We sell toys through an importer who supplies discount chains. Every spring he comes back for a lower price, and he has asked for a small indoor quadcopter for next season: propellers caged against walls, curtains and a hand from the side, a nose camera with live picture on the phone, and lights in front. He'll take 200,000 a year. The aircraft, without remote and charger, has to leave our gate at 8 dollars or less. He also wants to sell spare propellers, cages and batteries, so those should change at home.

It has to fit a tray 135 x 125 x 40 mm and weigh no more than 60 g ready to fly. I want five minutes in the air. Count on 13.5 W while it flies, from one 3.7 V lithium cell, because the charger we already ship is made for that. The battery is charged outside the toy, so a child must get it out without tools, and must not be able to put it in the wrong way round. It will be flown into walls: take 10 N on the rim of a cage. Someone will lean a hand on its back while it stands on the table: take 20 N. It's for eight years and up, and the toy rules EN 71 and EN 62115 apply.

We have our own toolroom and moulding hall, pad printing, a spray booth, ultrasonic welders and assembly lines. Around us are the usual suppliers for stamped and turned parts, die castings, springs, circuit boards, batteries, motors, die-cut foam and packaging. Tell me what you'd build, and be honest about what still has to be tested.

# The design

## What five minutes and 60 g ask for

Five minutes at 13.5 W take 13.5 × 5/60 = 1.13 Wh, or 304 mAh at 3.7 V. A 320 mAh pouch cell, 6 x 16 x 38 mm and 8 g, covers that only if it is run empty.

I set 45 g as the mass goal, but the pieces come to about 51 g, and leads, chips, solder and glue to about 1 g more. The lift is worked out at 50 g and checked at 52 g. The load cases are a 10 N knock on a cage rim and 20 N on the back, which is 5 N on each of four feet if it presses midway between them, and about 10 N on each rear foot if it presses far back.

## Rotors, cages and battery: what was weighed

| Choice | Taken | Alternative | Why the alternative loses |
|---|---|---|---|
| Propeller | 39 mm, direct drive | 46 mm, which fills the 135 x 125 tray | At equal lift, torque grows with diameter: 0.55 × 46/39 = 0.65 mN m in hover. The motor's running torque of 0.75 leaves only 15 % more lift |
| Motor | brushed coreless, 7 x 16 mm | brushless | Each motor needs a three-phase driver instead of one transistor, against an 8 dollar target |
| Cage | hoop in the frame, with four identical guards on top | one plate with all four guards | One broken spoke scraps the whole plate; the spare is large |
| Battery | cased pack, slid in from the rear | bare cell behind a hatch | A child handles a soft pouch and its leads |

The rotors stand 71.4 mm apart across and 61.4 mm along. With rings 48.6 mm outside, that gives 120 x 110 mm in plan. The body fills the space between the rings. The battery lies under the deck and the electronics above it, so the heavy battery sits low.

## Does the motor lift it?

The winding gives about 0.5 mN m per ampere. These are calculated figures, to be confirmed on a thrust stand. They leave out what the guard's inner and outer rings take.

| State | Speed | Torque needed | Motor gives |
|---|---|---|---|
| Hover at 50 g | 33,000 rpm | 0.55 mN m | 0.75 running |
| Full throttle at 3.7 V | 41,000 rpm | 0.55 × (41/33)² = 0.85 mN m | 0.9 for short bursts |

Lift follows speed squared, so full throttle gives (41/33)² = 1.5 times the weight. At 52 g it is 76/52 = 1.46 times, and hover asks 0.55 × 52/50 = 0.57 mN m. At the 60 g limit the same 76 g of lift would be only 1.27 times, which is why I stay well below it.

A fresh pack could lift 91 g, but that asks 0.55 × 91/50 = 1.0 mN m, above the peak. The controller's program must cap the throttle there.

Like hands sit on the diagonals, so running one diagonal faster turns the craft. The bought motor carries its shaft in two bronze bushes. There is no reducer.

## Keeping blades off the cage

Each hoop is up to 1.2 mm thick and 2.8 mm high, but only 0.9 to 1.3 mm high under the outer windows. Three curved struts carry the motor pod from it. Two are pairs of 1.1 mm bars. The third points at the body and is a channel, 1.6 mm wide and 1.4 deep, for the motor's leads.

Six pegs and one screw hold each guard. The peg bosses reach in to radius 21.2 mm and the blades out to 19.5, which leaves 1.7 mm. I estimate that about 18 N closes this gap, so 10 N should leave some 0.8 mm.

Three rings tie each guard's spokes. With the middle one alone, the gaps from hub to ring and from ring to rim would be 9.6 mm, and the 8.6 mm test finger for children over three would pass. One more ring in each keeps them under 5 mm.

The motor can is 7.0 mm in a 6.92 mm seat, with crush ribs above. A snap-on cap holds its upper end. The propeller grips the 1.0 mm shaft with a 0.97 mm bore and needs no screw of its own; to change it, the guard comes off first.

## Pieces and how they are made

At 200,000 a year every plastic piece is injection moulded in its final colour, with no spraying.

| Piece | Count | Material | Process |
|---|---|---|---|
| Frame with hoops, struts and pods | 1 | PP | injection moulding |
| Guard, motor cap | 4 + 4 | PP | injection moulding |
| Propellers, two hands | 2 + 2 | PP | injection moulding |
| Belly tray | 1 | PP | injection moulding |
| Top shell, canopy, nose, button | 1 each | ABS | injection moulding |
| Battery case and lid | 1 + 1 | ABS | injection moulding, ultrasonic weld |
| Light window | 1 | PC | injection moulding |
| Flight board | 1 | FR4 | etched, placed and reflowed |
| Barometer foam | 1 | foam | die cutting |

PP goes where pieces take knocks or must spring; it is light and bends before it cracks. ABS goes where a piece must look good, stay stiff, or be glued or welded by ultrasound, which is harder with PP.

Moulding sets the shape: about 1° of draft on walls and 0.6° on ribs. Where the mould's halves shut on each other beside hooks and slots, the faces lean 3.5°. Each tab that holds the leads down has a window under it, so that no slide is needed.

## A battery that only goes in one way

The pack runs in a tunnel between frame and belly tray. Its latch tongue is 13 mm wide, 1.3 thick and 11.6 long to the barbs, and must lift 0.7 mm. With ABS at 2,200 MPa that takes 2200 × 13 × 1.3³ × 0.7 / (4 × 11.6³) = 7 N of thumb. The strain is 1.5 × 1.3 × 0.7 / 11.6² = 1 %.

The connector sits 0.6 mm off centre, so an inverted pack misses by 1.2 mm. Its pins are 1.0 and 1.4 mm thick. It is rated 9 A against a calculated 8.4 A at most; with so little between them, its heating at full throttle must be measured.

## Bought parts and leads

Bought are the motors, cell and its tape, connectors, switch, aerial wire, lamps, camera, video board and 17 tapping screws of 1.4 mm.

Motor leads go round the hollow foot, up a slit in the pod, along the channel strut and through the ring to keyed plugs. The lamp leads cross over the video board. The camera's flat cable has a slack loop behind the nose. Two 1.2 mm battery leads run under the flight board, between ribs that keep them off the solder pins.

## Building it and opening it again

1. Press the motors into the pods, snap on the caps, press on the propellers.
2. Put the battery plug through its well; screw down the flight board.
3. Glue window, lamps and camera into the nose; screw it on. Fit the video board and all plugs.
4. Hook the canopy into the shell, turn the shell over, drop in the button, lower the chassis on it and drive four screws.
5. Screw on the belly tray, then press on the guards and screw each from below.
6. Weld the pack and slide it in.

For repair, the battery comes out and a thin driver reaches the shell's four screws through 2.2 mm holes in the tray. A guard comes off after one screw.

## Check against the brief

| Target | Verdict |
|---|---|
| 135 x 125 x 40 mm | met: 120 x 110 x 35.3, over the ridge behind the canopy |
| 60 g | met by estimate: 52 g with leads, though over my goal of 45 g; to be weighed with the larger cell and the frame's closer bars |
| 5 minutes at 13.5 W, 3.7 V | not yet met: 5.3 minutes to an empty cell, so little is left for a low-voltage cut-off; before release the pack needs a larger cell, at least 304/0.8 = 380 mAh if a fifth is to stay in it. Its mass raises the hover power in turn, so a discharge test must set the capacity, at a cost in mass and room |
| 10 N on a cage rim | to be tested |
| 20 N on the back | to be tested; watch the inner struts, which the lead channel and its windows weaken: their stress at 10 N a foot has to be worked out before the mould is cut |
| Battery out by hand, one way in | met: no tools, and the offset, keyed connector mates one way only; the latch's 7 N and the connector's pull are to be tested |
| Charger you already ship | open: one 3.7 V cell suits it, but its lead needs a plug for the pack's keyed socket. Which plug and charging current does it have? |
| Camera, picture on the phone, lights | met: camera with Wi-Fi video board, two white lamps |
| Spares changed at home | partly met: battery by hand; a guard, or the propeller under it, after one small screw; the cage's lower hoop is part of the frame and is no spare. A question for you: is the guard enough as a spare cage, or must the hoop change at home too? |
| EN 71, EN 62115 | not yet met: a finger still reaches the blades from below; to be tested once the frame has its closer bars |
| 200,000 a year | processes suit it, capacity not shown: 4 × 200,000 = 800,000 guards and as many caps a year; cavities and machine hours are still to be planned |
| 8 dollars | not costed; brushed motors, one guard and one cap for all corners, and unpainted plastic serve it; suppliers' quotes, moulding and assembly must be added up before release |

The weak spots are my own trade-offs:
- The cages stop walls, the side of a hand and a finger from above. Their side windows, 3 mm high, should keep a curtain's folds out; thin cloth and fringes have to be tried. But a small finger can still reach the blades from below, between the frame's three struts. Bars there stand in the fastest air and cost lift and mass. They are needed all the same: before release, the frame must get bars so close that a child's finger can't touch the blades. Their number, their thickness and their hold between the struts have to be worked out with trials on the thrust stand, and lift and hover power must then be measured again, before the larger cell is chosen. The model doesn't have either change yet: it still shows the open frame and the 320 mAh cell.
- The guard's inner and outer rings cost air too: they cover 0.9 × 2π × (7 + 17.5) = 139 mm², or 12 % of the blades' disc. They lie above the blades, where the air is still slow, but the thrust stand must show what they take.
- The centre of mass lies an estimated 2 mm behind the rotors' centre, so the rear pair carries 2/30.7 = 7 % more than its share.
- The motor plugs are rated 2 A, which full throttle on a fresh pack would reach if the program did not cap it. A blocked rotor would draw 6 A, so the controller reads the current at a shunt and stops all motors within 0.1 s once it is 1 A over what the throttles call for.

design.py (build123d, millimetres) builds the pieces and their assembly, and ends with product, the parts list, where each made piece names the folder of its shop programs. Its other words: bodies: what moves as one, the first standing still; joins: how the copies of a body hold; joints: a tree, each at 0 in the pose drawn; after: joints that move first; holds_by: the pair that keeps a setting, or hand, or load; stops: copies that meet at the end of a range; cables: drawn only; order: each copy with the way it comes from, and how far; show: about six seconds of the product at work; comes_out: pulls right out; limbs: a latch, tab or flap that bends as part of its piece; yearly: how many are made in a year; spec: the ratings, loads, sizes and flows of such a product; drives: what moves each axis; tools: tool points with their payload; balances: it walks, flies, swims or balances. Part 1 of 2:

FILE: design.py
"""Mini quadcopter with caged propellers, nose camera and slide-in battery."""

import math
from functools import cache

from build123d import *


# ---------------------------------------------------------------- layout
ROTOR_X, ROTOR_Y = 35.7, 30.7
ARM_ANGLE = 43  # from x to the strut that points at the body
SPIN = (1, -1, 1, -1)  # the hand of each rotor, from the front right one; 1 is anticlockwise seen from above
Z_FLOOR = 23.4  # underside of the frame
Z_SEAM = 26.2  # the frame meets guards and shell
PP_WALL, ABS_WALL, SKIN_WALL, NOSE_WALL = 0.8, 1, 1, 1.2
Z_DECK = Z_FLOOR + PP_WALL
DRAFT, RIB_DRAFT = 1, 0.6
SHUT_DRAFT = 3.5  # of edges along which the mould's halves shut on each other
PLAY, SNAP_PLAY = 0.1, 0.15  # beside a fitted piece, and behind a barb
LEAD_IN = 0.3

# tapping screws 1.4 for plastics
SCREW_D, SCREW_LONG, SCREW_SHORT, SCREW_TIP = 1.4, 6, 5, 1.1
SCREW_HEAD_D, SCREW_HEAD_H, RECESS = 2.7, 1.15, (1.5, 0.4, 0.7)
PILOT_D, CLEAR_D, BOSS_D, WELL_D, WELL_BOSS_D = 1.1, 1.7, 3, 3.1, 4.7
SEAT = 0.9  # plastic under a head
PILOT_DEPTH, TIP_ROOM = 4.8, 0.55

# ---------------------------------------------------------------- rings
RING_R, RING_BORE_R = 24.3, 23.1
EAR_ANGLE, EAR_R = 37, 5
WINDOW_H = 3
WINDOW_END, POST_ANGLE, POST_W = 124, 161, 3
HOOP_LIFT = 0.4  # the hoop thins toward its outer side
STRUT_ANGLES = (0, 120, -120)
LUG_ANGLES = (60, 180, -60)
RIB_ANGLES, RIB_W, RIB_H = (28, -28), 0.8, 0.7
PEG_CIRCLE, PEG_BOSS_D, PEG_ROOT_D = 22.6, 2.8, 1.9
PEG_D, PEG_CORE_D, PEG_RIB_W, PEG_HOLE_D, PEG_L = 1.3, 1, 0.3, 1.2, 2.3  # diamond pins: two crush ribs grip along the ring, and the core has play across it
EAR_SCREW = (25.8, 2.4)
EAR_POCKET_W, EAR_WALL, Z_EAR_ROOF = 5.5, 1.4, 29

# guard
Z_RIM = Z_SEAM + WINDOW_H / 2
RIM = [(Z_RIM, 0), (28.7, 0.3), (29.6, 0.85), (30.3, 1.55)]  # height, inset
RIM_BORE_R, Z_RIM_BORE = 22.3, 28
Z_PEG_ROOT, Z_POST_ROOT = 29.7, 28.3
Z_CAGE = 33.5
SPOKE_H, SPOKE_W, BROAD_W, SPOKE_EDGE = 1.6, 1, 2, 0.3
Z_SPOKE = Z_CAGE - SPOKE_H / 2
SPOKE_KNEES = [(16, Z_SPOKE), (19.2, 31.4), (22.85, 28.8)]  # centre line: radius, height
SPOKE_BEND = 4
BROAD_ANGLE, TWIN_GAP = 70, 2.1
CAGE_RING_R, CAGE_RING_W, CAGE_RING_H, CAGE_HUB_R = 12.7, 0.9, 1.4, 2.2
FINGER_RINGS = [(7, Z_SPOKE), (17.5, 32.1)]  # radius and height of two more rings, which keep a finger off the blades
GATE_PIP_D, DIMPLE_D, DIMPLE_H = 1.8, 3.2, 0.35  # the sprue's pip stands in a dimple on the hub
PEG_ANGLES = [side * a for a in (BROAD_ANGLE, STRUT_ANGLES[1], POST_ANGLE) for side in (1, -1)]

# struts
STRUT_ARC = [(3, 11.5), (14.3, 16.5), (22.7, 25.3)]  # upper edge: radius, height
STRUT_W, STRUT_H, BAR_W, STRUT_EDGE, STRUT_DRAFT = 3.3, 2.2, 1.1, 0.3, 2
CHANNEL_W, CHANNEL_H = 1.6, 1.4
LEAD_TABS, TAB_L, TAB_W, TAB_T = [(11.5, 1), (16, -1)], 1.4, 0.85, 0.7  # radius and side of the tabs that hold the leads down
Z_STRUT_BOSS = 22.9

# pod and cap
POD_R = 4.4
POD_SEAT_D, POD_GRIP, POD_BORE_D, POD_MOUTH_D = 6.92, 2.6, 7.04, 7.32  # press seat of the 7 mm motor can
CRUSH_W, CRUSH_ANGLE = 0.8, 23  # nine ribs carry the grip up to half the can's length
Z_LEDGE, Z_POD, Z_FINGER = 5.4, 13.6, 15.8
FOOT_R, FOOT_TIP_R, FOOT_H, FOOT_ROUND = 2.8, 2.5, 3.3, 1.8
FOOT_BORE_R, FOOT_FLOOR_R = 2.1, 1.65
VENT_W, VENT_X, Z_VENT = 3.2, 2.95, 9.6
Z_NOTCH, NOTCH_LOW_W, NOTCH_TOP_W = 11.7, 3.8, 4.6
FINGER_W, Z_LUG, LUG_OUT, LUG_LAND = 2.2, 14.65, 0.4, 0.35
SLIT_END = 5.6  # the leads climb the pod in a slit
SLIT_WAIST_R, SLIT_LEAN, SLIT_FLARE, Z_SLIT_FLARE = 3.5, 9, 5, 9.9  # its waist, where the mould's halves shut, leans through the wall from the ledge up
CAP_TOP, CAP_HOLE_D = 0.7, 4.4
CAP_SLOT_W, CAP_SLOT_X, Z_CAP_SLOT = 1.75, 3.4, 18.2  # at the slot's floor
LOOP_W, LOOP_R, Z_LOOP, LOOP_ROUND = 4, 5.3, 16.6, 0.5
CAP_TONGUE_W, LOOP_SLIT_W, Z_LOOP_SLIT = 4, 0.35, 17.5  # the tongues' seams run on upward as slits, so that each loop springs
CAP_GRIP = 3  # three crush ribs hold the can's upper end

# coreless motor 7 x 16, shaft 1
MOTOR_D, MOTOR_L, MOTOR_END_H = 7, 16, 0.9
SHAFT_D, SHAFT_OUT, MOTOR_NOSE_D, MOTOR_NOSE_H = 1, 5, 2.5, 0.5
CAN_WALL, CAN_FRONT, TUBE_L, BUSH_D, BUSH_L = 0.55, 0.6, 12.3, 1.9, 1.5  # the can's wall returns the magnet's flux
MAGNET_D, MAGNET_L, COIL_D, COIL_WALL, COIL_L = 4.1, 11, 5.6, 0.6, 12.4
COMMUTATOR_D, COMMUTATOR_L, BRUSH_L = 1.8, 1.5, 2.5
Z_MOTOR = Z_LEDGE + MOTOR_L

# propeller; heights from the blades' plane
Z_PROP = 25.8
HUB_D, HUB_LOW, HUB_TOP, HUB_ROUND, STEM_D, STEM_LOW = 3.5, -1.4, 2.7, 1.3, 2.7, -3.4
PROP_BORE_D, PROP_BORE_L = 0.97, 4  # pressed on until the 1 mm shaft bottoms
PROP_GUIDE_D, PROP_GUIDE_L = 1.06, 1.8  # the bore's mouth only guides the shaft, so that a pinch of about 30 N moves the hub
BLADE = [(1.2, 2.2, 30), (4, 3.8, 30), (7, 5.1, 26), (10, 5.8, 21), (13, 5.7, 17), (16, 4.8, 14), (18.3, 3.3, 12), (19.5, 1.3, 11)]  # radius, width, pitch angle
BLADE_ANGLES = (53, 42, 128, 90)
CAMBER = 0.06
AEROFOIL = [(0, 0.25), (0.06, 0.58), (0.18, 0.76), (0.45, 0.78), (0.72, 0.74), (0.88, 0.5), (1, 0.2)]  # share of the chord, thickness; the middle has the least wall that PP fills
PIP_D, PIP_H, PIP_PITCH, PIP_R, EAR_PIP = 0.9, 0.2, 1.6, 4, (25.4, -2.4)  # one pip under the blades marks a clockwise propeller, and one on the frame its corner; two mark the others

# ---------------------------------------------------------------- body
BODY_HALF, Y_NOSE = 11.8, -40
Y_TAIL, TAIL_CORNER, TAIL_SLOPE = 43, 3, 15
WAIST_X, WAIST_TIP = 22, (25, 8)
GUARD_GAP, CANOPY_GAP = 0.2, 0.15
CROWN = 0.5
FLANK_STEPS = (2, 4, 8, 18)
SKIN = [  # y, crown height, shoulder x, fall of the flank at each step beyond the shoulder
    (-43, 29.8, 11.2, (3.2, 4.6, 5.6, 6.4)),
    (-35, 31.3, 10.6, (2.7, 3.9, 4.8, 5.8)),
    (-27, 32.5, 9.9, (2.1, 3.2, 4.1, 5.3)),
    (-19, 33.4, 9.2, (1.7, 2.7, 3.7, 5.2)),
    (-11, 34.0, 8.9, (1.5, 2.6, 3.8, 5.6)),
    (-3, 34.4, 8.8, (1.1, 2.1, 3.9, 6.2)),
    (5, 34.7, 8.8, (1.0, 2.1, 4.1, 6.5)),
    (13, 34.9, 8.8, (1.1, 2.4, 4.3, 6.6)),
    (21, 35.0, 8.7, (1.6, 3.1, 4.8, 6.8)),
    (29, 35.0, 8.5, (2.2, 4.0, 5.3, 6.8)),
    (37, 34.9, 8.3, (2.6, 4.5, 5.6, 6.8)),
    (45, 34.7, 8.2, (2.7, 4.6, 5.6, 6.8)),
]
Z_CREST = 35
CANOPY_FRONT, CANOPY_REAR = -15.8, 33.5
CANOPY = [(11, CANOPY_FRONT, 0.4), (11.6, -4.7, 1.3), (19.2, -8.3, 2), (15.7, 4, 8), (11.2, 16, 12), (9.7, CANOPY_REAR, 1.5)]  # x, y, corner radius
LEDGE = 1
SEAT_BEVEL, Z_CANOPY_EDGE = 12, 32.5  # the canopy's side edges lean outward
HOOK_X, HOOK_W, HOOK_BARB, HOOK_LAND, HOOK_TIP, Z_HOOK = 4.5, 3, 0.55, 0.35, 1.1, 28.3
HOOK_BARB_W = 2.5  # the hooks taper from their roots to their barbs
BODY_SCREWS = [(side * 7.6, y) for y in (-17.7, 36.2) for side in (1, -1)]
BOSS_FLOORS = (32.1, 32.1, 33, 33)  # the shell's bosses are cored up to its wall
RIDGE, Y_RIDGE, RIDGE_H = (10.8, 1.3), 34.6, 0.3  # behind the canopy's crest; it takes a knock for the button
TAIL_SLOTS, TAIL_SLOT_W, TAIL_SLOT_H, TAIL_SLOT_PITCH = 3, 1.5, 2.6, 3

# nose: u across, v up its face, w out of it
NOSE_TILT = 25
NOSE_TOP = (0, -39.7, 28.5)
NOSE_ARCH = 0.7
NOSE_SIDE = [(BODY_HALF, -NOSE_ARCH), (BODY_HALF, -5.4), (10.9, -5.4), (10.9, -6.5), (5.5, -9)]
LENS_V, CHIN_R, BEZEL_R, BEZEL_H, BEZEL_ROUND = -8.9, 5.8, 4.2, 1.1, 1
LIGHT = [(8.8, 0.5), (8.25, -4.8), (6.1, -5.85), (3.7, -2.3)]
NOSE_DEPTH, CHIN_WALL, CHIN_L = 5.9, 1.2, 12
BULKHEAD_HALF, BULKHEAD_TOP = 9.9, -4.2  # the frame's wall that the nose butts on
V_FIXING, PORT_H, SCREW_PORT_W = -6.1, 2, 1.6  # the ports in it are so high that the mould's halves meet through them
NOSE_SCREWS = [(7.7, V_FIXING), (-7.7, V_FIXING)]
TONGUE_U, TONGUE_L = 4.3, 1.3  # two tongues locate the nose and take the shear
LEDS = [(5.8, -2.6), (-5.8, -2.6)]
LED_D, LED_DOME, LED_BASE, LED_LEG, LED_PITCH = 1.8, 1.5, (3.3, 2.4, 1.5), 1.5, 2.54
SLEEVE_D, SLEEVE_L = 4, 1.5
GATE_TAB_W, GATE_TAB_T = 3, 1  # behind the window's bridge, where the gate's vestige stands free
BROW_RIB_X, Y_BROW_RIB, Z_BROW_RIB = 2.5, -36.5, 27.5
BARREL_D, BARREL_OUT, LENS_D, LENS_SEAT = 6.3, 0.9, 2.5, 1.2
SCALLOPS, SCALLOP_R, SCALLOP_L = 10, 0.65, 0.8
CAMERA_W, CAMERA_L, CAMERA_CORNER = 6.5, 4, 1
POCKET_L = 1.8  # a square pocket keeps the camera level

# belly
Z_BELLY, Z_BELLY_SEAM, BELLY_BEVEL = 13.5, 18.3, 1.7
TRAY_HALF, TUNNEL_HALF, Y_BELLY = 10.7, 10.85, -25
Y_TUNNEL_END, Y_TRAY_END, Y_STOP = 40.5, 44.6, -19.4
DRIVER_HOLE_D = 2.2  # a PH00 blade reaches the shell's screws once the battery is out
TRAY_SCREWS = [(6.8, -22.2), (-6.8, -22.2), (12.4, 19), (-12.4, 19)]
SPIGOT, TIE_W, TRAY_INNER_BEVEL = 0.6, 2.2, 1.2
Y_PLUG_WELL, PLUG_SLIDE, Y_LEAD, Z_PLUG_BACK = -29.7, 5.5, -23.1, 20.1  # the wired battery plug drops through a well in the floor and slides back into its notch
GUIDE_YS, GUIDE_H = (-10.5, -3.4), 1.1  # two ribs keep the battery leads between the sockets' pins
DECK_VENT, DECK_VENT_PITCH, DECK_VENTS_AT = (1.2, 4.4), 2.2, (14.6, 5.5)  # four rows of three in the waist's floor

# battery pack
PACK_PLAY = 0.2
PACK_HALF, PACK_WALL, PACK_BEVEL, PACK_CORNER, Y_PACK_END = 9.65, 1.2, 1.25, 0.6, 47
Z_PACK, Z_PACK_TOP = Z_BELLY + PP_WALL + PACK_PLAY, Z_FLOOR - PACK_PLAY
PACK_PINS = [(7.6, -15.5), (-7.6, -15.5)]
PACK_PIN_D, PACK_PIN_L, PACK_BOSS_D, LID_POST_D, LID_BEVEL = 1.1, 1.6, 3.3, 2.1, 0.3
DIRECTOR_W, DIRECTOR_H = 0.7, 0.3  # the ridge that the ultrasonic weld melts, drawn into the case's rim
PULL_LIP = (16, 1.1, 1.2)  # stands behind the tail, for the forefinger
Y_FENCE, Z_FENCE, FENCE_T = 29.4, 17, 1.1  # a cross wall shuts the cell off from the latch
LATCH_W, LATCH_T, LATCH_SLOT, Y_LATCH_ROOT, Y_LATCH_CATCH, Y_LATCH_TIP = 13, 1.3, 1, Y_FENCE + ABS_WALL, 42, 44.5
LATCH_BARB, LATCH_RAMP, LATCH_LAND, LATCH_SWING, LATCH_PLAY = 0.9, 1.8, 0.5, 5.2, 0.3
PAD_W, PAD_PROUD, PAD_RIBS, PAD_PITCH, PAD_GAP = 6.6, 1.3, 3, 2.2, 0.4  # the thumb's ribs stay proud of the belly until the barbs are free
Y_PAD = Y_LATCH_TIP - (PAD_RIBS - 1) * PAD_PITCH - PACK_WALL
CELL_T, CELL_W, CELL_L, CELL_BOARD_L, Y_CELL = 6, 16, 38, 3.4, 10  # pouch cell 601642
TAPE = (12, 28, 0.15)  # the cell hangs on the lid, ahead of the latch, with 0.55 of room to swell
POWER_BODY, POWER_NECK = (7, 3.6), (5, 2.2)  # two-pole battery connector
X_CONNECTOR, PLUG_FLOAT = 0.6, 0.25  # off centre by a quarter pitch, so that a pack upside down cannot mate
POWER_PLUG_L, POWER_SOCKET_L, POWER_PIN_L, POWER_PITCH, POWER_TAIL_D, POWER_TAIL_L = 3.8, 4.2, 4.5, 2.5, 1, 3.5
POWER_PIN_DS = (1, 1.4)  # plus and minus: the thick pin keys the connector

# boards
BOARD_T = 0.8
Z_BOARD_TOP = Z_SEAM + BOARD_T
BOARD = [(11.8, -6.3), (11.8, -2.4), (16.3, -2.4), (16.3, 2.4), (11.8, 2.4), (11.8, 6.3), (9, 6.3), (9, 32), (9.7, 33), (9.7, 39), (7.6, 41.3)]
BOARD_CORNER = 0.6
BOARD_SCREWS = [(14, 0), (-14, 0)]
BOARD_POST_LOW = 20.6
SUPPLY_PADS, SUPPLY_HOLE_D = (2.3, 2.2), 1.15  # x to each side, y
VIDEO_SIZE, Y_VIDEO, VIDEO_CAN, Y_VIDEO_CAN, CAMERA_SOCKET = (19.4, 16), -19.4, (9, 7, 1.4), -21.2, (7, 2.2, 1)
VIDEO_SCREW, VIDEO_PEG, VIDEO_PEG_D, Z_VIDEO_PEG = (-7.6, -25.2), (4.4, -13.4), 2, 27.6
PLUG_PITCH, SOCKET_L, SOCKET_H, SOCKET_END, SOCKET_WALL = 1.25, 5.5, 3.5, 1.5, 0.4  # Molex PicoBlade 53048 and 51021
MOUTH_TO_PINS, SOCKET_PIN_D, SOCKET_PIN_L, SOCKET_HOLE_D = 4.45, 0.36, 2.3, 0.5
PLUG_IN, PLUG_OUT, PLUG_KEY_INSET, PLUG_GRIP = 2.8, 1.2, 0.8, 0.02
MOTOR_SOCKET_X, Y_MOUTH, SOCKET_GAP, VIDEO_POLES, NOSE_POLES = 9, 6.2, 0.5, 4, 3
BARO_AT, FOAM, FOAM_CORNER = (-4.75, 10.6), (5, 6, 3), 1
ANTENNA_AT, ANTENNA_TURN, ANTENNA_D, ANTENNA_L, ANTENNA_RISE = (-7.1, 31), 12, 0.6, 28, 4
SWITCH_SIZE, SWITCH_H, SWITCH_KEY_D, SWITCH_TRAVEL = (4.2, 2.8, 1.4), 1.9, 1.6, 0.25  # C&K KMR2
BUTTON_SIZE, BUTTON_PROUD, BUTTON_ROUND = (9, 3.6), 0.4, 0.4  # it stays under the plane over ridge and rear cages
BUTTON_LIFT = 0.3  # free play under the collar, so that no stack of tolerances holds the switch down
Y_BUTTON, Z_COLLAR, BUTTON_FLANGE, BUTTON_STEM_D, BUTTON_CORE_D, BUTTON_CORE_L = 38, 31.6, 0.6, 2, 1.7, 1.5

# leads
MOTOR_WIRE_D, WIRE_D, POWER_WIRE_D = 0.6, 0.5, 1.2  # AWG 28, 32 and 24
FLAT_CABLE_T, FLAT_CABLE_LOOP, Z_LAMP_LEADS, X_LAMP_LEADS = 0.3, (-30.6, 29.4), 29.7, 0.5
VIDEO_ARCH_R, Y_VIDEO_PADS = 1.7, -14.1

BASE = (Align.CENTER, Align.CENTER, Align.MIN)
HANG = (Align.CENTER, Align.CENTER, Align.MAX)
OUTWARD = (Align.MIN, Align.CENTER, Align.MIN)
FAR = 60  # cutters reach this far


def tan(degrees):
    return math.tan(math.radians(degrees))


def polar(r, degrees):
    return (r * math.cos(math.radians(degrees)), r * math.sin(math.radians(degrees)))


def turned(angles):
    return [Rot(0, 0, a) for a in angles]


def both_sides(half):
    """An anticlockwise outline from its right half."""
    rising = sorted((half, half[::-1]), key=lambda points: points[0][1])[0]
    return [*rising, *[(-x, y) for x, y in reversed(rising)]]


def rotor_place(sx, sy):
    """A rotor's axis on the floor, with x along the strut that points at the body."""
    dx, dy = polar(1, ARM_ANGLE)
    return Location((sx * ROTOR_X, sy * ROTOR_Y, 0), (0, 0, math.degrees(math.atan2(-sy * dy, -sx * dx))))


CORNERS = [(-1, -1), (1, -1), (1, 1), (-1, 1)]
ROTORS = [rotor_place(*corner) for corner in CORNERS]
NOSE = Location(NOSE_TOP, (90 + NOSE_TILT, 0, 0))


# ---------------------------------------------------------------- shared features
def post(d, z0, z1, draft=DRAFT):
    """A drafted boss or pin from its root at z0 to its free end at z1, where it is d across."""
    root = d / 2 + abs(z1 - z0) * tan(draft)
    with BuildPart() as boss:
        with BuildSketch(Plane.XZ):
            Polygon((0, z0), (root, z0), (d / 2, z1), (0, z1), align=None)
        revolve(axis=Axis.Z)
    return boss.part


def bore(d, mouth, end, draft=0, lead=0.2):
    """A cored hole from z = mouth to z = end, d across at half its depth, with a lead-in."""
    inward, slope = math.copysign(lead, end - mouth), abs(end - mouth) / 2 * tan(draft)
    with BuildPart() as hole:
        with BuildSketch(Plane.XZ):
            Polygon((0, mouth), (d / 2 + slope + lead, mouth), (d / 2 + slope, mouth + inward), (d / 2 - slope, end), (0, end), align=None)
        revolve(axis=Axis.Z)
    return hole.part


def pilot(mouth, end):
    return bore(PILOT_D, mouth, end, RIB_DRAFT)


def peg(d, root, tip):
    """A pin from z = root to z = tip, with a lead-in."""
    back = math.copysign(LEAD_IN, root - tip)
    with BuildPart() as pin:
        with BuildSketch(Plane.XZ):
            Polygon((0, root), (d / 2, root), (d / 2, tip + back), (d / 2 - LEAD_IN / 2, tip), (0, tip), align=None)
        revolve(axis=Axis.Z)
    return pin.part


def block(x0, x1, y0, y1, z0, z1, draft=0):
    """A rib or pocket of that size at z0, which narrows toward z1 by its draft, or widens if that is negative."""
    wide, narrow = (z0, z1) if draft >= 0 else (z1, z0)
    spread = 2 * abs(z1 - z0) * tan(max(-draft, 0))
    with BuildPart() as rib:
        with BuildSketch():
            Rectangle(abs(x1 - x0) + spread, abs(y1 - y0) + spread)
        extrude(amount=abs(z1 - z0), taper=abs(draft))
    return rib.part.moved(Location(((x0 + x1) / 2, (y0 + y1) / 2, wide), (180 * (narrow < wide), 0, 0)))


def along_x(outline, x0, x1):
    """A prism of a (y, z) outline."""
    with BuildPart() as prism:
        with BuildSketch(Plane.YZ.offset(x0)):
            Polygon(*outline, align=None)
        extrude(amount=x1 - x0, dir=(1, 0, 0))
    return prism.part


def pip_count(hand):
    return 1 if hand < 0 else 2


def pip():
    """A raised mark, half sunk in the face z = 0."""
    with BuildPart() as mark:
        Cone(PIP_D / 2 + PIP_H, PIP_D / 2 - PIP_H, 2 * PIP_H)
    return mark.part


def teardrop(grow, z):
    """A ring's outline with the ear that fills the corner beside the body."""
    r, tip, centre = RING_R + grow, EAR_R + grow, (RING_R - EAR_R) / polar(1, EAR_ANGLE)[0]
    (ax, ay), (bx, by) = polar(r, EAR_ANGLE), polar(tip, EAR_ANGLE)
    with BuildSketch(Plane.XY.offset(z)) as outline:
        with BuildLine():
            ThreePointArc((ax, ay), (-r, 0), (ax, -ay))
            Line((ax, -ay), (centre + bx, -by))
            ThreePointArc((centre + bx, -by), (centre + tip, 0), (centre + bx, by))
            Line((centre + bx, by), (ax, ay))
        make_face()
    return outline.sketch


@cache
def ring_windows():
    """The three round-ended windows between hoop and rim."""
    end, post_half = (math.degrees(w / 2 / RING_R) for w in (WINDOW_H, POST_W))
    spans = [(WINDOW_END, POST_ANGLE - post_half), (POST_ANGLE + post_half, 360 - POST_ANGLE - post_half), (360 - POST_ANGLE + post_half, 360 - WINDOW_END)]
    reach = 2 * WINDOW_H
    with BuildPart() as windows:
        for first, last in spans:
            with BuildSketch(Plane.XZ.rotated((0, 0, first + end))):
                with Locations((RING_R - 1, Z_SEAM)):
                    Rectangle(reach, WINDOW_H)
            revolve(axis=Axis.Z, revolution_arc=last - first - 2 * end)
            with Locations(*turned((first + end, last - end))), Locations((RING_R - 1, 0, Z_SEAM)):
                Cylinder(WINDOW_H / 2, reach, rotation=(0, 90, 0))
    return windows.part


def body_plan(inset, z):
    """Nose, waist and tail in plan, before the rings are taken out."""
    x, (tip_x, tip_y) = BODY_HALF, WAIST_TIP
    with BuildSketch(Plane.XY.offset(z)) as plan:
        with BuildLine():
            Polyline((0, Y_NOSE), (x, Y_NOSE), (x, -ROTOR_Y), (tip_x, -ROTOR_Y), (tip_x, -tip_y))
            ThreePointArc((tip_x, -tip_y), (WAIST_X, 0), (tip_x, tip_y))
            Polyline((tip_x, tip_y), (tip_x, ROTOR_Y), (x, ROTOR_Y), (x, Y_TAIL - TAIL_CORNER), (x - TAIL_CORNER, Y_TAIL), (0, Y_TAIL))
            mirror(about=Plane.YZ)
        make_face()
        if inset:
            offset(amount=-inset, kind=Kind.INTERSECTION)
    return plan.sketch


# ---------------------------------------------------------------- frame
def strut_arc():
    return Edge.make_three_point_arc(*[(r, 0, z) for r, z in STRUT_ARC])


def strut_sweep(y, width, top, bottom, edge=0):
    """A bar along the struts' arc, y off their middle, between two depths under their upper edge."""
    arc = strut_arc()
    with BuildPart() as bar:
        with BuildSketch(Plane.XZ) as section:
            Polygon(*[(arc.radius + depth, side * (width / 2 - depth * tan(STRUT_DRAFT)) - y) for depth, side in ((top, -1), (bottom, -1), (bottom, 1), (top, 1))], align=None)
            if edge:
                fillet(section.vertices(), edge)
        revolve(axis=Axis.Z, revolution_arc=math.degrees(arc.length / arc.radius))
    return bar.part.moved(Plane(arc.arc_center, x_dir=arc @ 0 - arc.arc_center, z_dir=(0, -1, 0)).location)


def pod_notch(shrink=0):
    """The notch above a strut, which the cap's tongue fills."""
    return along_x(both_sides([(NOTCH_LOW_W / 2 - shrink, Z_NOTCH + shrink), (NOTCH_TOP_W / 2 - shrink, Z_POD + shrink)]), 0, POD_R + PLAY)


def pod_vent():
    return block(VENT_X, POD_R + 1, -VENT_W / 2, VENT_W / 2, Z_VENT, 0, -DRAFT)


def slit_side(way, top):
    """The part of the leads' slit outside (1) or inside (-1) its leaning waist, from which it flares so that a half of the mould draws out."""
    floor, half, depth = FOOT_H - LEAD_IN, CHANNEL_W / 2, POD_R / 2
    x, mouth = SLIT_WAIST_R + (floor - Z_LEDGE) * tan(SLIT_LEAN), half + depth * tan(SLIT_FLARE)
    with BuildPart() as side:
        with BuildSketch(Plane.XY.offset(floor)):
            Polygon((x, -way * half), (x + way * depth, -way * mouth), (x + way * depth, way * mouth), (x, way * half), align=None)
        extrude(amount=(top - floor) / polar(1, SLIT_LEAN)[0], dir=(tan(SLIT_LEAN), 0, 1))
    return side.part


def lead_slit():
    with BuildPart() as slit:
        add([slit_side(-1, Z_POD), slit_side(1, Z_SLIT_FLARE)])
        add(block(SLIT_WAIST_R, FAR, -CHANNEL_W / 2, CHANNEL_W / 2, Z_SLIT_FLARE, Z_POD))
        add(block(0, SLIT_END, -POD_R, POD_R, Z_POD, 0), mode=Mode.INTERSECT)
    return slit.part


@cache
def pod():
    """The motor's cup before it is bored: foot, three vents, three notches and three fingers with lugs."""
    waist = POD_R - (Z_FINGER - Z_LEDGE) * tan(RIB_DRAFT)
    with BuildPart() as cup:
        with BuildSketch(Plane.XZ) as wall:
            Polygon((0, 0), (FOOT_TIP_R, 0), (FOOT_R, FOOT_H), (waist, Z_LEDGE), (POD_R, Z_FINGER), (0, Z_FINGER), align=None)
            fillet(wall.vertices().group_by(Axis.Y)[0].sort_by(Axis.X)[-1], FOOT_ROUND)
        revolve(axis=Axis.Z)
        with BuildSketch(Plane.XY.offset(Z_POD)):
            Circle(LOOP_R)
            with Locations(*turned(LUG_ANGLES)):
                Rectangle(LOOP_R + 1, FINGER_W, align=(Align.MIN, Align.CENTER), mode=Mode.SUBTRACT)
        extrude(amount=Z_FINGER - Z_POD, mode=Mode.SUBTRACT)
        with BuildPart(mode=Mode.PRIVATE) as lug:
            with BuildSketch(Plane.XZ):
                Polygon((POD_R - 0.5, Z_LUG), (POD_R + LUG_OUT, Z_LUG), (POD_R + LUG_OUT, Z_LUG + LUG_LAND), (POD_R - 0.1, Z_FINGER), (POD_R - 0.5, Z_FINGER), align=None)
            revolve(axis=Axis.Z)
            Box(FAR, FINGER_W, FAR, align=OUTWARD, mode=Mode.INTERSECT)
        with Locations(*turned(LUG_ANGLES)):
            add(lug.part)
            add(pod_vent(), mode=Mode.SUBTRACT)
        with Locations(*turned(STRUT_ANGLES)):
            add(pod_notch(), mode=Mode.SUBTRACT)
    return cup.part


def pod_bore():
    r, seat_top = POD_SEAT_D / 2, Z_LEDGE + POD_GRIP
    with BuildPart() as room:
        with BuildSketch(Plane.XZ) as section:
            Polygon((0, PP_WALL), (FOOT_FLOOR_R, PP_WALL), (FOOT_BORE_R, Z_LEDGE), (r, Z_LEDGE), (r, seat_top), (POD_BORE_D / 2, seat_top + LEAD_IN), (POD_MOUTH_D / 2, Z_FINGER), (0, Z_FINGER), align=None)
            fillet(section.vertices().group_by(Axis.Y)[0].sort_by(Axis.X)[-1], FOOT_ROUND - PP_WALL)
        revolve(axis=Axis.Z)
        with Locations(*turned([a + side * CRUSH_ANGLE for a in STRUT_ANGLES for side in (1, -1)])):
            add(block(r + 0.01, POD_R, -CRUSH_W / 2, CRUSH_W / 2, seat_top - PLAY, Z_NOTCH - LEAD_IN, RIB_DRAFT), mode=Mode.SUBTRACT)
        with Locations(*turned(LUG_ANGLES)):
            add(block(r, POD_R, -CRUSH_W / 2, CRUSH_W / 2, Z_VENT, Z_LEDGE + MOTOR_L / 2, RIB_DRAFT), mode=Mode.SUBTRACT)
    return room.part


@cache
def rotor_basket():
    """One hoop with its three struts and its pod."""
    with BuildPart() as struts:
        with Locations(*turned(STRUT_ANGLES[1:])):
            for side in (1, -1):
                add(strut_sweep(side * (STRUT_W - BAR_W) / 2, BAR_W, 0, STRUT_H, STRUT_EDGE))
        Cylinder(RING_R - STRUT_EDGE, Z_SEAM, align=BASE, mode=Mode.INTERSECT)
        add(strut_sweep(0, STRUT_W, 0, STRUT_H, STRUT_EDGE))
        Box(FAR, FAR, Z_DECK, align=BASE, mode=Mode.INTERSECT)
    with BuildPart() as basket:
        extrude(teardrop(0, Z_FLOOR), amount=Z_SEAM - Z_FLOOR)
        Cylinder(RING_BORE_R, FAR, mode=Mode.SUBTRACT)
        add(ring_windows(), mode=Mode.SUBTRACT)
        with Locations(*[(*polar(PEG_CIRCLE, a), Z_FLOOR) for a in PEG_ANGLES]):
            Cylinder(PEG_BOSS_D / 2, Z_SEAM - Z_FLOOR, align=BASE)
        with Locations(Rot(0, 0, 90)):
            add(along_x([(RING_R / 2 + 3, Z_FLOOR), (RING_R + 1, Z_FLOOR), (RING_R + 1, Z_FLOOR + HOOP_LIFT)], -RING_R, RING_R), mode=Mode.SUBTRACT)
        with Locations(*[(*polar(PEG_CIRCLE, a), Z_STRUT_BOSS) for a in STRUT_ANGLES[1:]]):
            Cylinder(PEG_BOSS_D / 2, Z_FLOOR - Z_STRUT_BOSS, align=BASE)
        with Locations(*turned(RIB_ANGLES)):
            add(block(RING_BORE_R - RIB_H, RING_BORE_R + RIB_H, -RIB_W / 2, RIB_W / 2, Z_FLOOR, Z_SEAM))
        add(struts.part)
        add(pod())
        add(pod_bore(), mode=Mode.SUBTRACT)
        add(lead_slit(), mode=Mode.SUBTRACT)
        with Locations(*[polar(PEG_CIRCLE, a) for a in PEG_ANGLES]):
            add(bore(PEG_HOLE_D, Z_SEAM, Z_STRUT_BOSS), mode=Mode.SUBTRACT)
    return basket.part


def lead_channel(grow=0):
    """The groove in the inner strut, and its gate through the ring."""
    with BuildPart() as channel:
        add(strut_sweep(0, CHANNEL_W + 2 * grow, -1, CHANNEL_H + grow))
        add(block(RING_BORE_R - 2, RING_R + 1, -CHANNEL_W / 2 - grow, CHANNEL_W / 2 + grow, Z_DECK, Z_SEAM + 1))
    return channel.part


def lead_tabs(depth, mode):
    """The two tabs in the groove and the windows that widen under them: what lies above (INTERSECT) or below (SUBTRACT) that depth."""
    arc, reach = strut_arc(), 2 * STRUT_H
    spread = reach * tan(SHUT_DRAFT)
    with BuildPart() as tabs:
        for r, side in LEAD_TABS:
            z = arc.arc_center.Z - math.sqrt((arc.radius + TAB_T) ** 2 - (r - arc.arc_center.X) ** 2)
            add(block(r - TAB_L / 2 - spread, r + TAB_L / 2 + spread, side * (CHANNEL_W / 2 - TAB_W - spread), side * STRUT_W, z - reach, z + STRUT_H, SHUT_DRAFT))
        Box(FAR, CHANNEL_W + PLAY, FAR, mode=Mode.INTERSECT)
        add(strut_sweep(0, 2 * STRUT_W, -FAR / 6, depth), mode=mode)
    return tabs.part


def ahead_of_nose(depth):
    """All that lies in front of a plane this deep behind the nose's face."""
    return block(-BODY_HALF - PLAY, BODY_HALF + PLAY, -FAR / 4, FAR / 4, -depth, FAR / 6).moved(NOSE)


def bulkhead_ports():
    """The middle and the width of each port for the nose's screws and tongues."""
    return [*[(u, SCREW_PORT_W) for u, _ in NOSE_SCREWS], *[(side * TONGUE_U, ABS_WALL + 2 * PLAY) for side in (1, -1)]]


def plug_well(y0, y1, z0, z1, play=PLUG_FLOAT):
    half = POWER_BODY[0] / 2 + play
    return block(X_CONNECTOR - half, X_CONNECTOR + half, y0, y1, z0, z1, RIB_DRAFT)


def make_frame():
    inner = TUNNEL_HALF - PP_WALL - PLAY / 2
    with BuildPart() as room:
        extrude(body_plan(PP_WALL, Z_DECK), amount=Z_SEAM - Z_DECK)
        with Locations(*ROTORS):
            Cylinder(RING_BORE_R + ABS_WALL, FAR, mode=Mode.SUBTRACT)
        add(ahead_of_nose(NOSE_DEPTH + SEAT), mode=Mode.SUBTRACT)
    with BuildPart() as nose_bay:
        add(ahead_of_nose(NOSE_DEPTH))
        Box(2 * (BODY_HALF - PP_WALL), 2 * FAR, 2 * FAR, mode=Mode.INTERSECT)
        add(ahead_of_nose(NOSE_WALL + PLAY))
    with BuildPart() as tunnel:
        add(block(-TUNNEL_HALF, TUNNEL_HALF, Y_BELLY, Y_TUNNEL_END, Z_BELLY_SEAM, Z_FLOOR, -RIB_DRAFT))
        add(block(-inner, inner, Y_STOP, Y_TAIL, Z_BELLY_SEAM, Z_FLOOR, RIB_DRAFT), mode=Mode.SUBTRACT)
        add(block(-inner, inner, Y_BELLY + PP_WALL, Y_STOP - PP_WALL, Z_BELLY_SEAM, Z_FLOOR, RIB_DRAFT), mode=Mode.SUBTRACT)
        add(connector_notch(Y_STOP - PP_WALL / 2, PLUG_FLOAT), mode=Mode.SUBTRACT)
        with Locations(*TRAY_SCREWS):
            add(post(BOSS_D, Z_FLOOR, Z_BELLY_SEAM - SPIGOT))
        for x, _ in TRAY_SCREWS[:2]:  # ties the front bosses to both cross walls
            add(block(x - TIE_W / 2, x + TIE_W / 2, Y_BELLY + PP_WALL / 2, Y_STOP - PP_WALL / 2, Z_BELLY_SEAM, Z_FLOOR, -RIB_DRAFT))
    with BuildPart() as lead_way:  # a window under each tab lets the mould form it
        add(lead_channel())
        add(lead_tabs(TAB_T, Mode.INTERSECT), mode=Mode.SUBTRACT)
        add(lead_tabs(TAB_T, Mode.SUBTRACT))
    with BuildPart() as frame:
        extrude(body_plan(0, Z_FLOOR), amount=Z_SEAM - Z_FLOOR)
        add(nose_bay.part, mode=Mode.SUBTRACT)
        with Locations(*ROTORS):
            Cylinder(RING_R - PP_WALL / 2, FAR, mode=Mode.SUBTRACT)
            add(rotor_basket())
        add(room.part, mode=Mode.SUBTRACT)
        add(tunnel.part)
        with Locations(NOSE):
            add(block(-BULKHEAD_HALF, BULKHEAD_HALF, V_FIXING, BULKHEAD_TOP, -NOSE_DEPTH, -NOSE_DEPTH - SEAT))
            for u, width in bulkhead_ports():
                add(block(u - width / 2, u + width / 2, V_FIXING - PORT_H / 2, V_FIXING + PORT_H / 2, -NOSE_DEPTH, -NOSE_DEPTH - SEAT), mode=Mode.SUBTRACT)
        with Locations(*BODY_SCREWS):
            add(post(WELL_BOSS_D, Z_DECK, Z_SEAM))
            add(post(WELL_D, Z_FLOOR, Z_SEAM - SEAT), mode=Mode.SUBTRACT)
            Cylinder(CLEAR_D / 2, FAR, mode=Mode.SUBTRACT)
        with Locations(*BOARD_SCREWS, VIDEO_SCREW):
            add(post(BOSS_D, Z_DECK, Z_SEAM))
            add(post(BOSS_D, Z_FLOOR, BOARD_POST_LOW))
            add(pilot(Z_SEAM, BOARD_POST_LOW + PP_WALL), mode=Mode.SUBTRACT)
        with Locations(VIDEO_PEG):
            add(post(VIDEO_PEG_D + PP_WALL, Z_DECK, Z_SEAM))
            add(peg(VIDEO_PEG_D, Z_SEAM, Z_VIDEO_PEG))
        with Locations((X_CONNECTOR, 0)), GridLocations(2 * (POWER_WIRE_D + PLAY) + PP_WALL, 0, 2, 1):
            add(block(-PP_WALL / 2, PP_WALL / 2, *GUIDE_YS, Z_DECK, Z_DECK + GUIDE_H, RIB_DRAFT))
        for place, hand in zip(ROTORS, SPIN):
            with Locations(*[place * Pos(EAR_PIP[0] + k * PIP_PITCH, EAR_PIP[1], Z_DECK) for k in range(pip_count(hand))]):
                add(pip())
        with Locations(*TRAY_SCREWS):
            add(pilot(Z_BELLY_SEAM - SPIGOT, Z_BELLY_SEAM - SPIGOT + PILOT_DEPTH), mode=Mode.SUBTRACT)
        with Locations(*ROTORS):
            add(lead_way.part, mode=Mode.SUBTRACT)
            with Locations(EAR_SCREW):
                Cylinder(CLEAR_D / 2, FAR, mode=Mode.SUBTRACT)
        add(plug_well(Y_PLUG_WELL, Y_STOP - PP_WALL, Z_BELLY_SEAM, Z_DECK), mode=Mode.SUBTRACT)
        with BuildSketch(Plane.XY.offset(Z_FLOOR)):
            with GridLocations(*(2 * at for at in DECK_VENTS_AT), 2, 2), GridLocations(DECK_VENT_PITCH, 0, 3, 1):
                SlotOverall(DECK_VENT[1], DECK_VENT[0], rotation=90)
        extrude(amount=PP_WALL, mode=Mode.SUBTRACT)
    return frame.part


# ---------------------------------------------------------------- guard
def spoke_path(start):
    with BuildLine(Plane.XZ) as path:
        FilletPolyline((start, Z_SPOKE), *SPOKE_KNEES, radius=SPOKE_BEND)
    return path.wire()


def spoke(start, width, y=0):
    with BuildPart() as bar:
        with BuildSketch(Plane.YZ.offset(start)):
            with Locations((y, Z_SPOKE)):
                RectangleRounded(width, SPOKE_H, SPOKE_EDGE)
        sweep(path=spoke_path(start))
    return bar.part


def make_guard():
    with BuildPart() as inside:
        with BuildSketch(Plane.XZ):
            Polygon((0, Z_SEAM), (RING_BORE_R, Z_SEAM), (RING_BORE_R - 0.03, Z_RIM - PLAY), (RIM_BORE_R, Z_RIM_BORE), (RIM_BORE_R + PLAY, Z_CAGE), (0, Z_CAGE), align=None)
        revolve(axis=Axis.Z)
        add(ring_windows())
        for angle in PEG_ANGLES:  # the pegs' roots run up into a spoke where there is one
            with Locations(polar(PEG_CIRCLE, angle)):
                add(post(PEG_ROOT_D, Z_POST_ROOT if abs(angle) == POST_ANGLE else Z_PEG_ROOT, Z_SEAM, RIB_DRAFT), mode=Mode.SUBTRACT)
    with BuildPart() as ear_pocket:
        loft([teardrop(-EAR_WALL, Z_SEAM), teardrop(-EAR_WALL - PLAY, Z_EAR_ROOF)], ruled=True)
        add(block(0, FAR, -EAR_POCKET_W, EAR_SCREW[1], Z_SEAM, Z_CAGE, DRAFT), mode=Mode.INTERSECT)
        add(post(2 * (RING_BORE_R + 1), Z_CAGE, Z_SEAM), mode=Mode.SUBTRACT)
    with BuildPart() as ribbed_peg:
        with BuildSketch(Plane.XY.offset(Z_SEAM)):
            Circle(PEG_CORE_D / 2)
            Rectangle(PEG_RIB_W, 2 * PEG_D)
        extrude(amount=-PEG_L)
        add(peg(PEG_D, Z_SEAM, Z_SEAM - PEG_L), mode=Mode.INTERSECT)
    with BuildPart() as guard:
        extrude(teardrop(0, Z_SEAM), amount=Z_RIM - Z_SEAM)
        loft([teardrop(-inset, z) for z, inset in RIM])
        add(inside.part, mode=Mode.SUBTRACT)
        add(ear_pocket.part, mode=Mode.SUBTRACT)
        with BuildSketch(Plane.XZ):  # the three rings and the hub
            with Locations((CAGE_RING_R - CAGE_RING_W / 2, Z_SPOKE), *FINGER_RINGS):
                RectangleRounded(CAGE_RING_W, CAGE_RING_H, SPOKE_EDGE)
            with Locations((0, Z_SPOKE)):
                Rectangle(CAGE_HUB_R, SPOKE_H, align=(Align.MIN, Align.CENTER))
        revolve(axis=Axis.Z)
        with Locations(Rot(0, 0, 180)):
            for side in (1, -1):
                add(spoke(0, SPOKE_W, side * (TWIN_GAP + SPOKE_W) / 2))
        with Locations(*turned((BROAD_ANGLE, -BROAD_ANGLE))):
            add(spoke(1, BROAD_W))
        with Locations(*turned(STRUT_ANGLES)):
            add(spoke(CAGE_RING_R - CAGE_RING_W / 2, SPOKE_W))
        with BuildSketch(Plane.XZ):
            with Locations(((GATE_PIP_D + DIMPLE_D) / 4, Z_CAGE)):
                Trapezoid((DIMPLE_D - GATE_PIP_D) / 2, DIMPLE_H, 65, rotation=180, align=(Align.CENTER, Align.MIN))
        revolve(axis=Axis.Z, mode=Mode.SUBTRACT)
        with Locations(*turned(PEG_ANGLES)), Locations((PEG_CIRCLE, 0)):
            add(ribbed_peg.part)
        with Locations(EAR_SCREW):
            add(post(BOSS_D - PLAY, Z_EAR_ROOF + PLAY, Z_DECK, RIB_DRAFT))
            add(pilot(Z_DECK, Z_DECK + PILOT_DEPTH), mode=Mode.SUBTRACT)
    return guard.part


# ---------------------------------------------------------------- motor cap, propeller
def cap_slot():
    return block(CAP_SLOT_X, POD_R + 1, -CAP_SLOT_W / 2, CAP_SLOT_W / 2, Z_CAP_SLOT, Z_MOTOR + CAP_TOP + 1, -SHUT_DRAFT)


def loop_eye():
    return block(POD_R - 0.2, LOOP_R + 1, -FINGER_W / 2 - PLAY, FINGER_W / 2 + PLAY, Z_LUG - SNAP_PLAY, Z_LOOP + 1)


def loop_slits():
    pair = [block(POD_R / 2, POD_R, side * CAP_TONGUE_W / 2, side * (CAP_TONGUE_W / 2 + LOOP_SLIT_W), Z_LOOP_SLIT, Z_NOTCH, -RIB_DRAFT) for side in (1, -1)]
    return [place * slit for place in turned(STRUT_ANGLES) for slit in pair]


def make_motor_cap():
    r, top, skirt = MOTOR_D / 2 + 0.02, Z_MOTOR + CAP_TOP, Z_POD + PLAY
    with BuildPart() as loop:
        with Locations((0, 0, skirt)):
            Cylinder(LOOP_R, Z_LOOP - skirt, align=BASE)
        fillet(loop.edges().group_by(Axis.Z)[-1], LOOP_ROUND)
        Cylinder(POD_R - PP_WALL / 2, FAR, mode=Mode.SUBTRACT)
        Box(FAR, LOOP_W, FAR, align=OUTWARD, mode=Mode.INTERSECT)
        add(loop_eye(), mode=Mode.SUBTRACT)
        with BuildPart(mode=Mode.SUBTRACT):
            Cylinder(POD_R, FAR)
            Box(FAR, FINGER_W + 2 * PLAY, FAR, mode=Mode.INTERSECT)
    with BuildPart() as finger_room:
        Cylinder(POD_R + PLAY / 2, Z_FINGER + PLAY, align=BASE)
        Box(FAR, FINGER_W + 2 * PLAY, FAR, align=OUTWARD, mode=Mode.INTERSECT)
    with BuildPart() as skirt_outline:
        with Locations((0, 0, skirt)):
            Cylinder(LOOP_R, top, align=BASE)
        with Locations(*turned(STRUT_ANGLES)):
            add(pod_notch(PLAY))
    with BuildPart() as cap:
        with BuildSketch(Plane.XZ) as wall:
            Polygon((r + 0.1, Z_NOTCH), (POD_R - PLAY / 2, Z_NOTCH), (POD_R, Z_FINGER + PLAY), (POD_R, Z_LOOP_SLIT), (POD_R - 0.1, top), (CAP_HOLE_D / 2, top), (CAP_HOLE_D / 2, Z_MOTOR), (r, Z_MOTOR), align=None)
            fillet(wall.vertices().group_by(Axis.Y)[-1].sort_by(Axis.X)[-1], LEAD_IN)
        revolve(axis=Axis.Z)
        add(skirt_outline.part, mode=Mode.INTERSECT)
        with Locations(*turned(LUG_ANGLES)):
            add(loop.part)
            add(finger_room.part, mode=Mode.SUBTRACT)
            add(block(POD_SEAT_D / 2, POD_R - PP_WALL / 2, -CRUSH_W / 2, CRUSH_W / 2, Z_MOTOR, Z_MOTOR - CAP_GRIP))
        add(loop_slits(), mode=Mode.SUBTRACT)
        with Locations(*turned(STRUT_ANGLES)):
            add(cap_slot(), mode=Mode.SUBTRACT)
    return cap.part


def camber_line(width, pitch, hand):
    """Stations along a section's middle line, from its leading edge, which is the high one."""
    return [Vector(hand * width * (0.5 - s), width * ((0.5 - s) * tan(pitch) + 4 * CAMBER * s * (1 - s))) for s, _ in AEROFOIL]


def chord_curve(points):
    return Edge.make_spline(points, parameters=[s for s, _ in AEROFOIL])


def blade_section(r, width, pitch, hand):
    """A cambered aerofoil with a blunt nose and a fine trailing edge."""
    line = camber_line(width, pitch, hand)
    back, face = ([p + Vector(0, side * t / 2 / polar(1, pitch)[0]) for p, (_, t) in zip(line, AEROFOIL)] for side in (1, -1))
    with BuildSketch(Plane.YZ.offset(r)) as section:
        with BuildLine():
            add([chord_curve(back), chord_curve(face)])
            Line(back[0], face[0])
            Line(back[-1], face[-1])
        make_face()
    return section.sketch


def propeller(hand):
    with BuildPart() as blade:
        loft([blade_section(*row, hand) for row in BLADE])
        for k in range(pip_count(hand)):
            underside, normal = blade.part.find_intersection_points(Axis((PIP_R + k * PIP_PITCH, 0, STEM_LOW), (0, 0, 1)))[0]
            with Locations(Plane(underside, z_dir=normal)):
                add(pip())
    with BuildPart() as prop:
        with BuildSketch(Plane.XZ) as hub:
            Polygon((0, STEM_LOW), (STEM_D / 2 - 0.05, STEM_LOW), (STEM_D / 2, HUB_LOW - 0.4), (HUB_D / 2, HUB_LOW), (HUB_D / 2, HUB_TOP), (0, HUB_TOP), align=None)
            fillet(hub.vertices().group_by(Axis.Y)[-1].sort_by(Axis.X)[-1], HUB_ROUND)
        revolve(axis=Axis.Z)
        with PolarLocations(0, 2):
            add(blade.part)
        add(bore(PROP_GUIDE_D, STEM_LOW, STEM_LOW + PROP_GUIDE_L), mode=Mode.SUBTRACT)
        add(bore(PROP_BORE_D, STEM_LOW + PROP_GUIDE_L, STEM_LOW + PROP_BORE_L, lead=(PROP_GUIDE_D - PROP_BORE_D) / 2), mode=Mode.SUBTRACT)
    return prop.part


def make_propeller_a():
    """Turns clockwise, seen from above."""
    return propeller(-1)


def make_propeller_b():
    """Turns anticlockwise, seen from above."""
    return propeller(1)


# ---------------------------------------------------------------- top shell, canopy, button
def skin_section(y, crown, shoulder, falls, depth):
    """Crowned top and hollow flanks at one station, depth under the outer face."""
    line = [Vector(shoulder, y, crown - CROWN), *[Vector(shoulder + step, y, crown - CROWN - fall) for step, fall in zip(FLANK_STEPS, falls)]]
    ways = [Vector(shoulder, 0, -2 * CROWN), *[b - a for a, b in zip(line, line[1:])]]
    normals = [Vector(-way.Z, 0, way.X).normalized() for way in ways]
    right = [p - (m + n) / (1 + m.dot(n)) * depth for p, m, n in zip(line, normals, [*normals[1:], normals[-1]])]
    left = [Vector(-p.X, y, p.Z) for p in right]
    feet = [Vector(side[-1].X, y, Z_BELLY) for side in (right, left)]
    flanks = [Edge.make_spline(side, parameters=[0, *FLANK_STEPS]) for side in (right, left)]
    top = Edge.make_spline([left[0], Vector(0, y, crown - depth), right[0]], parameters=[0, 1, 2])
    return Face(Wire([top, flanks[0], *[Edge.make_line(a, b) for a, b in zip((right[-1], *feet), (*feet, left[-1]))], flanks[1]]))


@cache
def skin(depth):
    """The solid under the body's upper surface."""
    with BuildPart() as solid:
        loft([skin_section(*row, depth) for row in SKIN])
    return solid.part


def tail_facet(depth):
    """All above the sloping tail."""
    y, z = CANOPY_REAR, Z_CREST - depth / polar(1, TAIL_SLOPE)[0]
    return along_x([(y - 10, z + 10 * tan(TAIL_SLOPE)), (y + 15, z - 15 * tan(TAIL_SLOPE)), (y + 15, FAR), (y - 10, FAR)], -FAR, FAR)


@cache
def body_prism(inset):
    """The shell's drafted side walls, which follow the four guards."""
    rise = Z_CREST + 1 - Z_SEAM
    with BuildPart() as clearing:
        loft([teardrop(GUARD_GAP + inset, Z_SEAM), teardrop(GUARD_GAP + inset + rise * tan(DRAFT), Z_SEAM + rise)], ruled=True)
    with BuildPart() as prism:
        loft([body_plan(inset, Z_SEAM), body_plan(inset + rise * tan(DRAFT), Z_SEAM + rise)], ruled=True)
        with Locations(*ROTORS):
            add(clearing.part, mode=Mode.SUBTRACT)
    return prism.part


def canopy_plan(grow, z):
    out = grow + (z - Z_CANOPY_EDGE) * tan(SEAT_BEVEL)
    line = [Vector(x, y) for x, y, _ in CANOPY]
    normals = [(b - a).normalized().rotate(Axis.Z, -90) for a, b in zip(line, line[1:])]
    between = [p + (m + n) / (1 + m.dot(n)) * out for p, m, n in zip(line[1:], normals, normals[1:])]
    corners = [(line[0].X + out, CANOPY_FRONT - grow), *[(p.X, p.Y) for p in between], (line[-1].X + out, CANOPY_REAR + grow)]
    with BuildSketch(Plane.XY.offset(z)) as plan:
        Polygon(*both_sides(corners), align=None)
        for (x, y), (_, _, radius) in zip(corners, CANOPY):
            fillet([plan.vertices().sort_by_distance((side * x, y))[0] for side in (1, -1)], radius)
    return plan.sketch

@cache
def canopy_prism(grow):
    with BuildPart() as prism:
        loft([canopy_plan(grow, z) for z in (Z_SEAM + 0.5, Z_CREST + 0.5)], ruled=True)
    return prism.part


def nose_arch(grow=0):
    """The nose's face under its arched upper edge."""
    x = BODY_HALF + 1
    fall = NOSE_ARCH * (x / BODY_HALF) ** 2
    with BuildSketch() as face:
        with BuildLine():
            ThreePointArc((-x, grow - fall), (0, grow), (x, grow - fall))
            Polyline((x, grow - fall), (x, -FAR / 3), (-x, -FAR / 3), (-x, grow - fall))
        make_face()
    return face.sketch


def nose_opening():
    with BuildPart() as opening:
        extrude(nose_arch(PLAY).moved(NOSE * Pos(0, 0, -NOSE_WALL - PLAY)), amount=4, dir=Plane(NOSE).z_dir)
    return opening.part


def tail_slots():
    with BuildPart() as slots:
        with Locations((0, Y_TAIL, Z_SEAM)), GridLocations(TAIL_SLOT_PITCH, 0, TAIL_SLOTS, 1):
            add(block(-TAIL_SLOT_W / 2, TAIL_SLOT_W / 2, -1.5 * SKIN_WALL, 1.5 * SKIN_WALL, 0, TAIL_SLOT_H, 3 * DRAFT))
    return slots.part


def socket_room(play):
    """The canopy's ledge clears the front motor sockets."""
    half = socket_width(2) / 2 + play
    return block(-half, half, -PLUG_OUT - play, SOCKET_L + play, 0, SOCKET_H + play)


HOOKS = [Location((side * HOOK_X, y, 0), (0, 0, turn)) for y, turn in ((CANOPY_FRONT, 180), (CANOPY_REAR, 0)) for side in (1, -1)]


def make_top_shell():
    low = SKIN_WALL + LEDGE
    with BuildPart() as high_room:  # under nose, tail and the ends of the waist
        add(skin(SKIN_WALL))
        add(tail_facet(SKIN_WALL), mode=Mode.SUBTRACT)
        add(block(-CANOPY[2][0] - LEDGE / 2, CANOPY[2][0] + LEDGE / 2, CANOPY_FRONT - 1.4 * LEDGE, CANOPY_REAR + 1.4 * LEDGE, Z_CREST, Z_SEAM, DRAFT), mode=Mode.SUBTRACT)
        add(body_prism(SKIN_WALL), mode=Mode.INTERSECT)
    with BuildPart() as low_room:  # under the canopy's ledge
        add(skin(low))
        add(block(-FAR, FAR, CANOPY_FRONT - 2, CANOPY_REAR + 2, 0, FAR), mode=Mode.INTERSECT)
        add(body_prism(SKIN_WALL), mode=Mode.INTERSECT)
    with BuildPart() as recess:
        add(canopy_prism(CANOPY_GAP))
        add(skin(SKIN_WALL), mode=Mode.SUBTRACT)
    with BuildPart() as fittings:
        with Locations(*BODY_SCREWS):
            add(post(BOSS_D, Z_CREST, Z_BOARD_TOP))
        with Locations(*HOOKS):  # catches for the canopy's hooks
            add(block(-HOOK_W / 2 - 1, HOOK_W / 2 + 1, CANOPY_GAP, CANOPY_GAP + LEDGE, Z_HOOK + SNAP_PLAY, Z_CREST, -RIB_DRAFT))
        for side in (1, -1):  # two ribs back the light window's upper edge
            add(block(side * BROW_RIB_X - ABS_WALL / 2, side * BROW_RIB_X + ABS_WALL / 2, Y_NOSE + SKIN_WALL / 2, Y_BROW_RIB, Z_BROW_RIB, Z_CREST, -RIB_DRAFT))
        with BuildSketch(Plane.XY.offset(Z_COLLAR)):  # the button's guide
            with Locations((0, Y_BUTTON)):
                SlotOverall(*(size + 2 * (ABS_WALL + PLAY * 1.5) for size in BUTTON_SIZE))
        extrude(amount=Z_CREST - Z_COLLAR, taper=-DRAFT)
        add(skin(SKIN_WALL / 2), mode=Mode.INTERSECT)
        add(tail_facet(SKIN_WALL / 2), mode=Mode.SUBTRACT)
    with BuildPart() as ridge:
        with BuildSketch(Plane.XY.offset(Z_CREST - SKIN_WALL)):
            with Locations((0, Y_RIDGE)):
                SlotOverall(*RIDGE)
        extrude(amount=2 * SKIN_WALL, taper=3 * DRAFT)
        add(skin(-RIDGE_H), mode=Mode.INTERSECT)
    with BuildPart() as shell:
        add(skin(0))
        add(tail_facet(0), mode=Mode.SUBTRACT)
        add(body_prism(0), mode=Mode.INTERSECT)
        add(high_room.part, mode=Mode.SUBTRACT)
        add(low_room.part, mode=Mode.SUBTRACT)
        add(fittings.part)
        add(ridge.part)
        add(recess.part, mode=Mode.SUBTRACT)
        add(canopy_prism(-LEDGE), mode=Mode.SUBTRACT)
        with Locations(*HOOKS):
            add(block(-HOOK_W / 2 - 0.2, HOOK_W / 2 + 0.2, -2 * LEDGE, CANOPY_GAP, Z_SEAM, FAR), mode=Mode.SUBTRACT)
        with Locations(*MOTOR_SOCKETS[:2]):
            add(socket_room(PLAY), mode=Mode.SUBTRACT)
        add(nose_opening(), mode=Mode.SUBTRACT)
        add(tail_slots(), mode=Mode.SUBTRACT)
        with BuildSketch(Plane.XY.offset(Z_COLLAR)):
            with Locations((0, Y_BUTTON)):
                SlotOverall(*(size + 3 * PLAY for size in BUTTON_SIZE))
        extrude(amount=Z_CREST - Z_COLLAR, mode=Mode.SUBTRACT)
        for at, end in zip(BODY_SCREWS, BOSS_FLOORS):
            with Locations(at):
                add(pilot(Z_BOARD_TOP, end), mode=Mode.SUBTRACT)
    return shell.part


def hook_taper(y0, y1, z0, z1):
    """The wedge between a hook's two sides."""
    with BuildPart() as wedge:
        with BuildSketch(Plane.XZ.offset(-y0)):
            Polygon(*both_sides([(HOOK_BARB_W / 2 + (z - Z_HOOK) * tan(SHUT_DRAFT), z) for z in (z0, z1)]), align=None)
        extrude(amount=y1 - y0, dir=(0, 1, 0))
    return wedge.part


def make_canopy():
    with BuildPart() as hook:
        add(along_x([(0, Z_CREST), (-ABS_WALL - PLAY, Z_CREST), (-ABS_WALL, Z_HOOK - HOOK_TIP), (-PLAY, Z_HOOK - HOOK_TIP), (HOOK_BARB, Z_HOOK - HOOK_LAND), (HOOK_BARB, Z_HOOK), ((Z_CREST - Z_HOOK) * tan(RIB_DRAFT), Z_HOOK)], -HOOK_W, HOOK_W))
        add(hook_taper(-HOOK_W, HOOK_W, Z_SEAM, Z_CREST), mode=Mode.INTERSECT)
    with BuildPart() as hooks:
        with Locations(*HOOKS):
            add(hook.part)
        add(skin(SKIN_WALL / 2), mode=Mode.INTERSECT)
    with BuildPart() as canopy:
        add(skin(0))
        add(canopy_prism(0), mode=Mode.INTERSECT)
        add(skin(SKIN_WALL), mode=Mode.SUBTRACT)
        add(hooks.part)
    return canopy.part
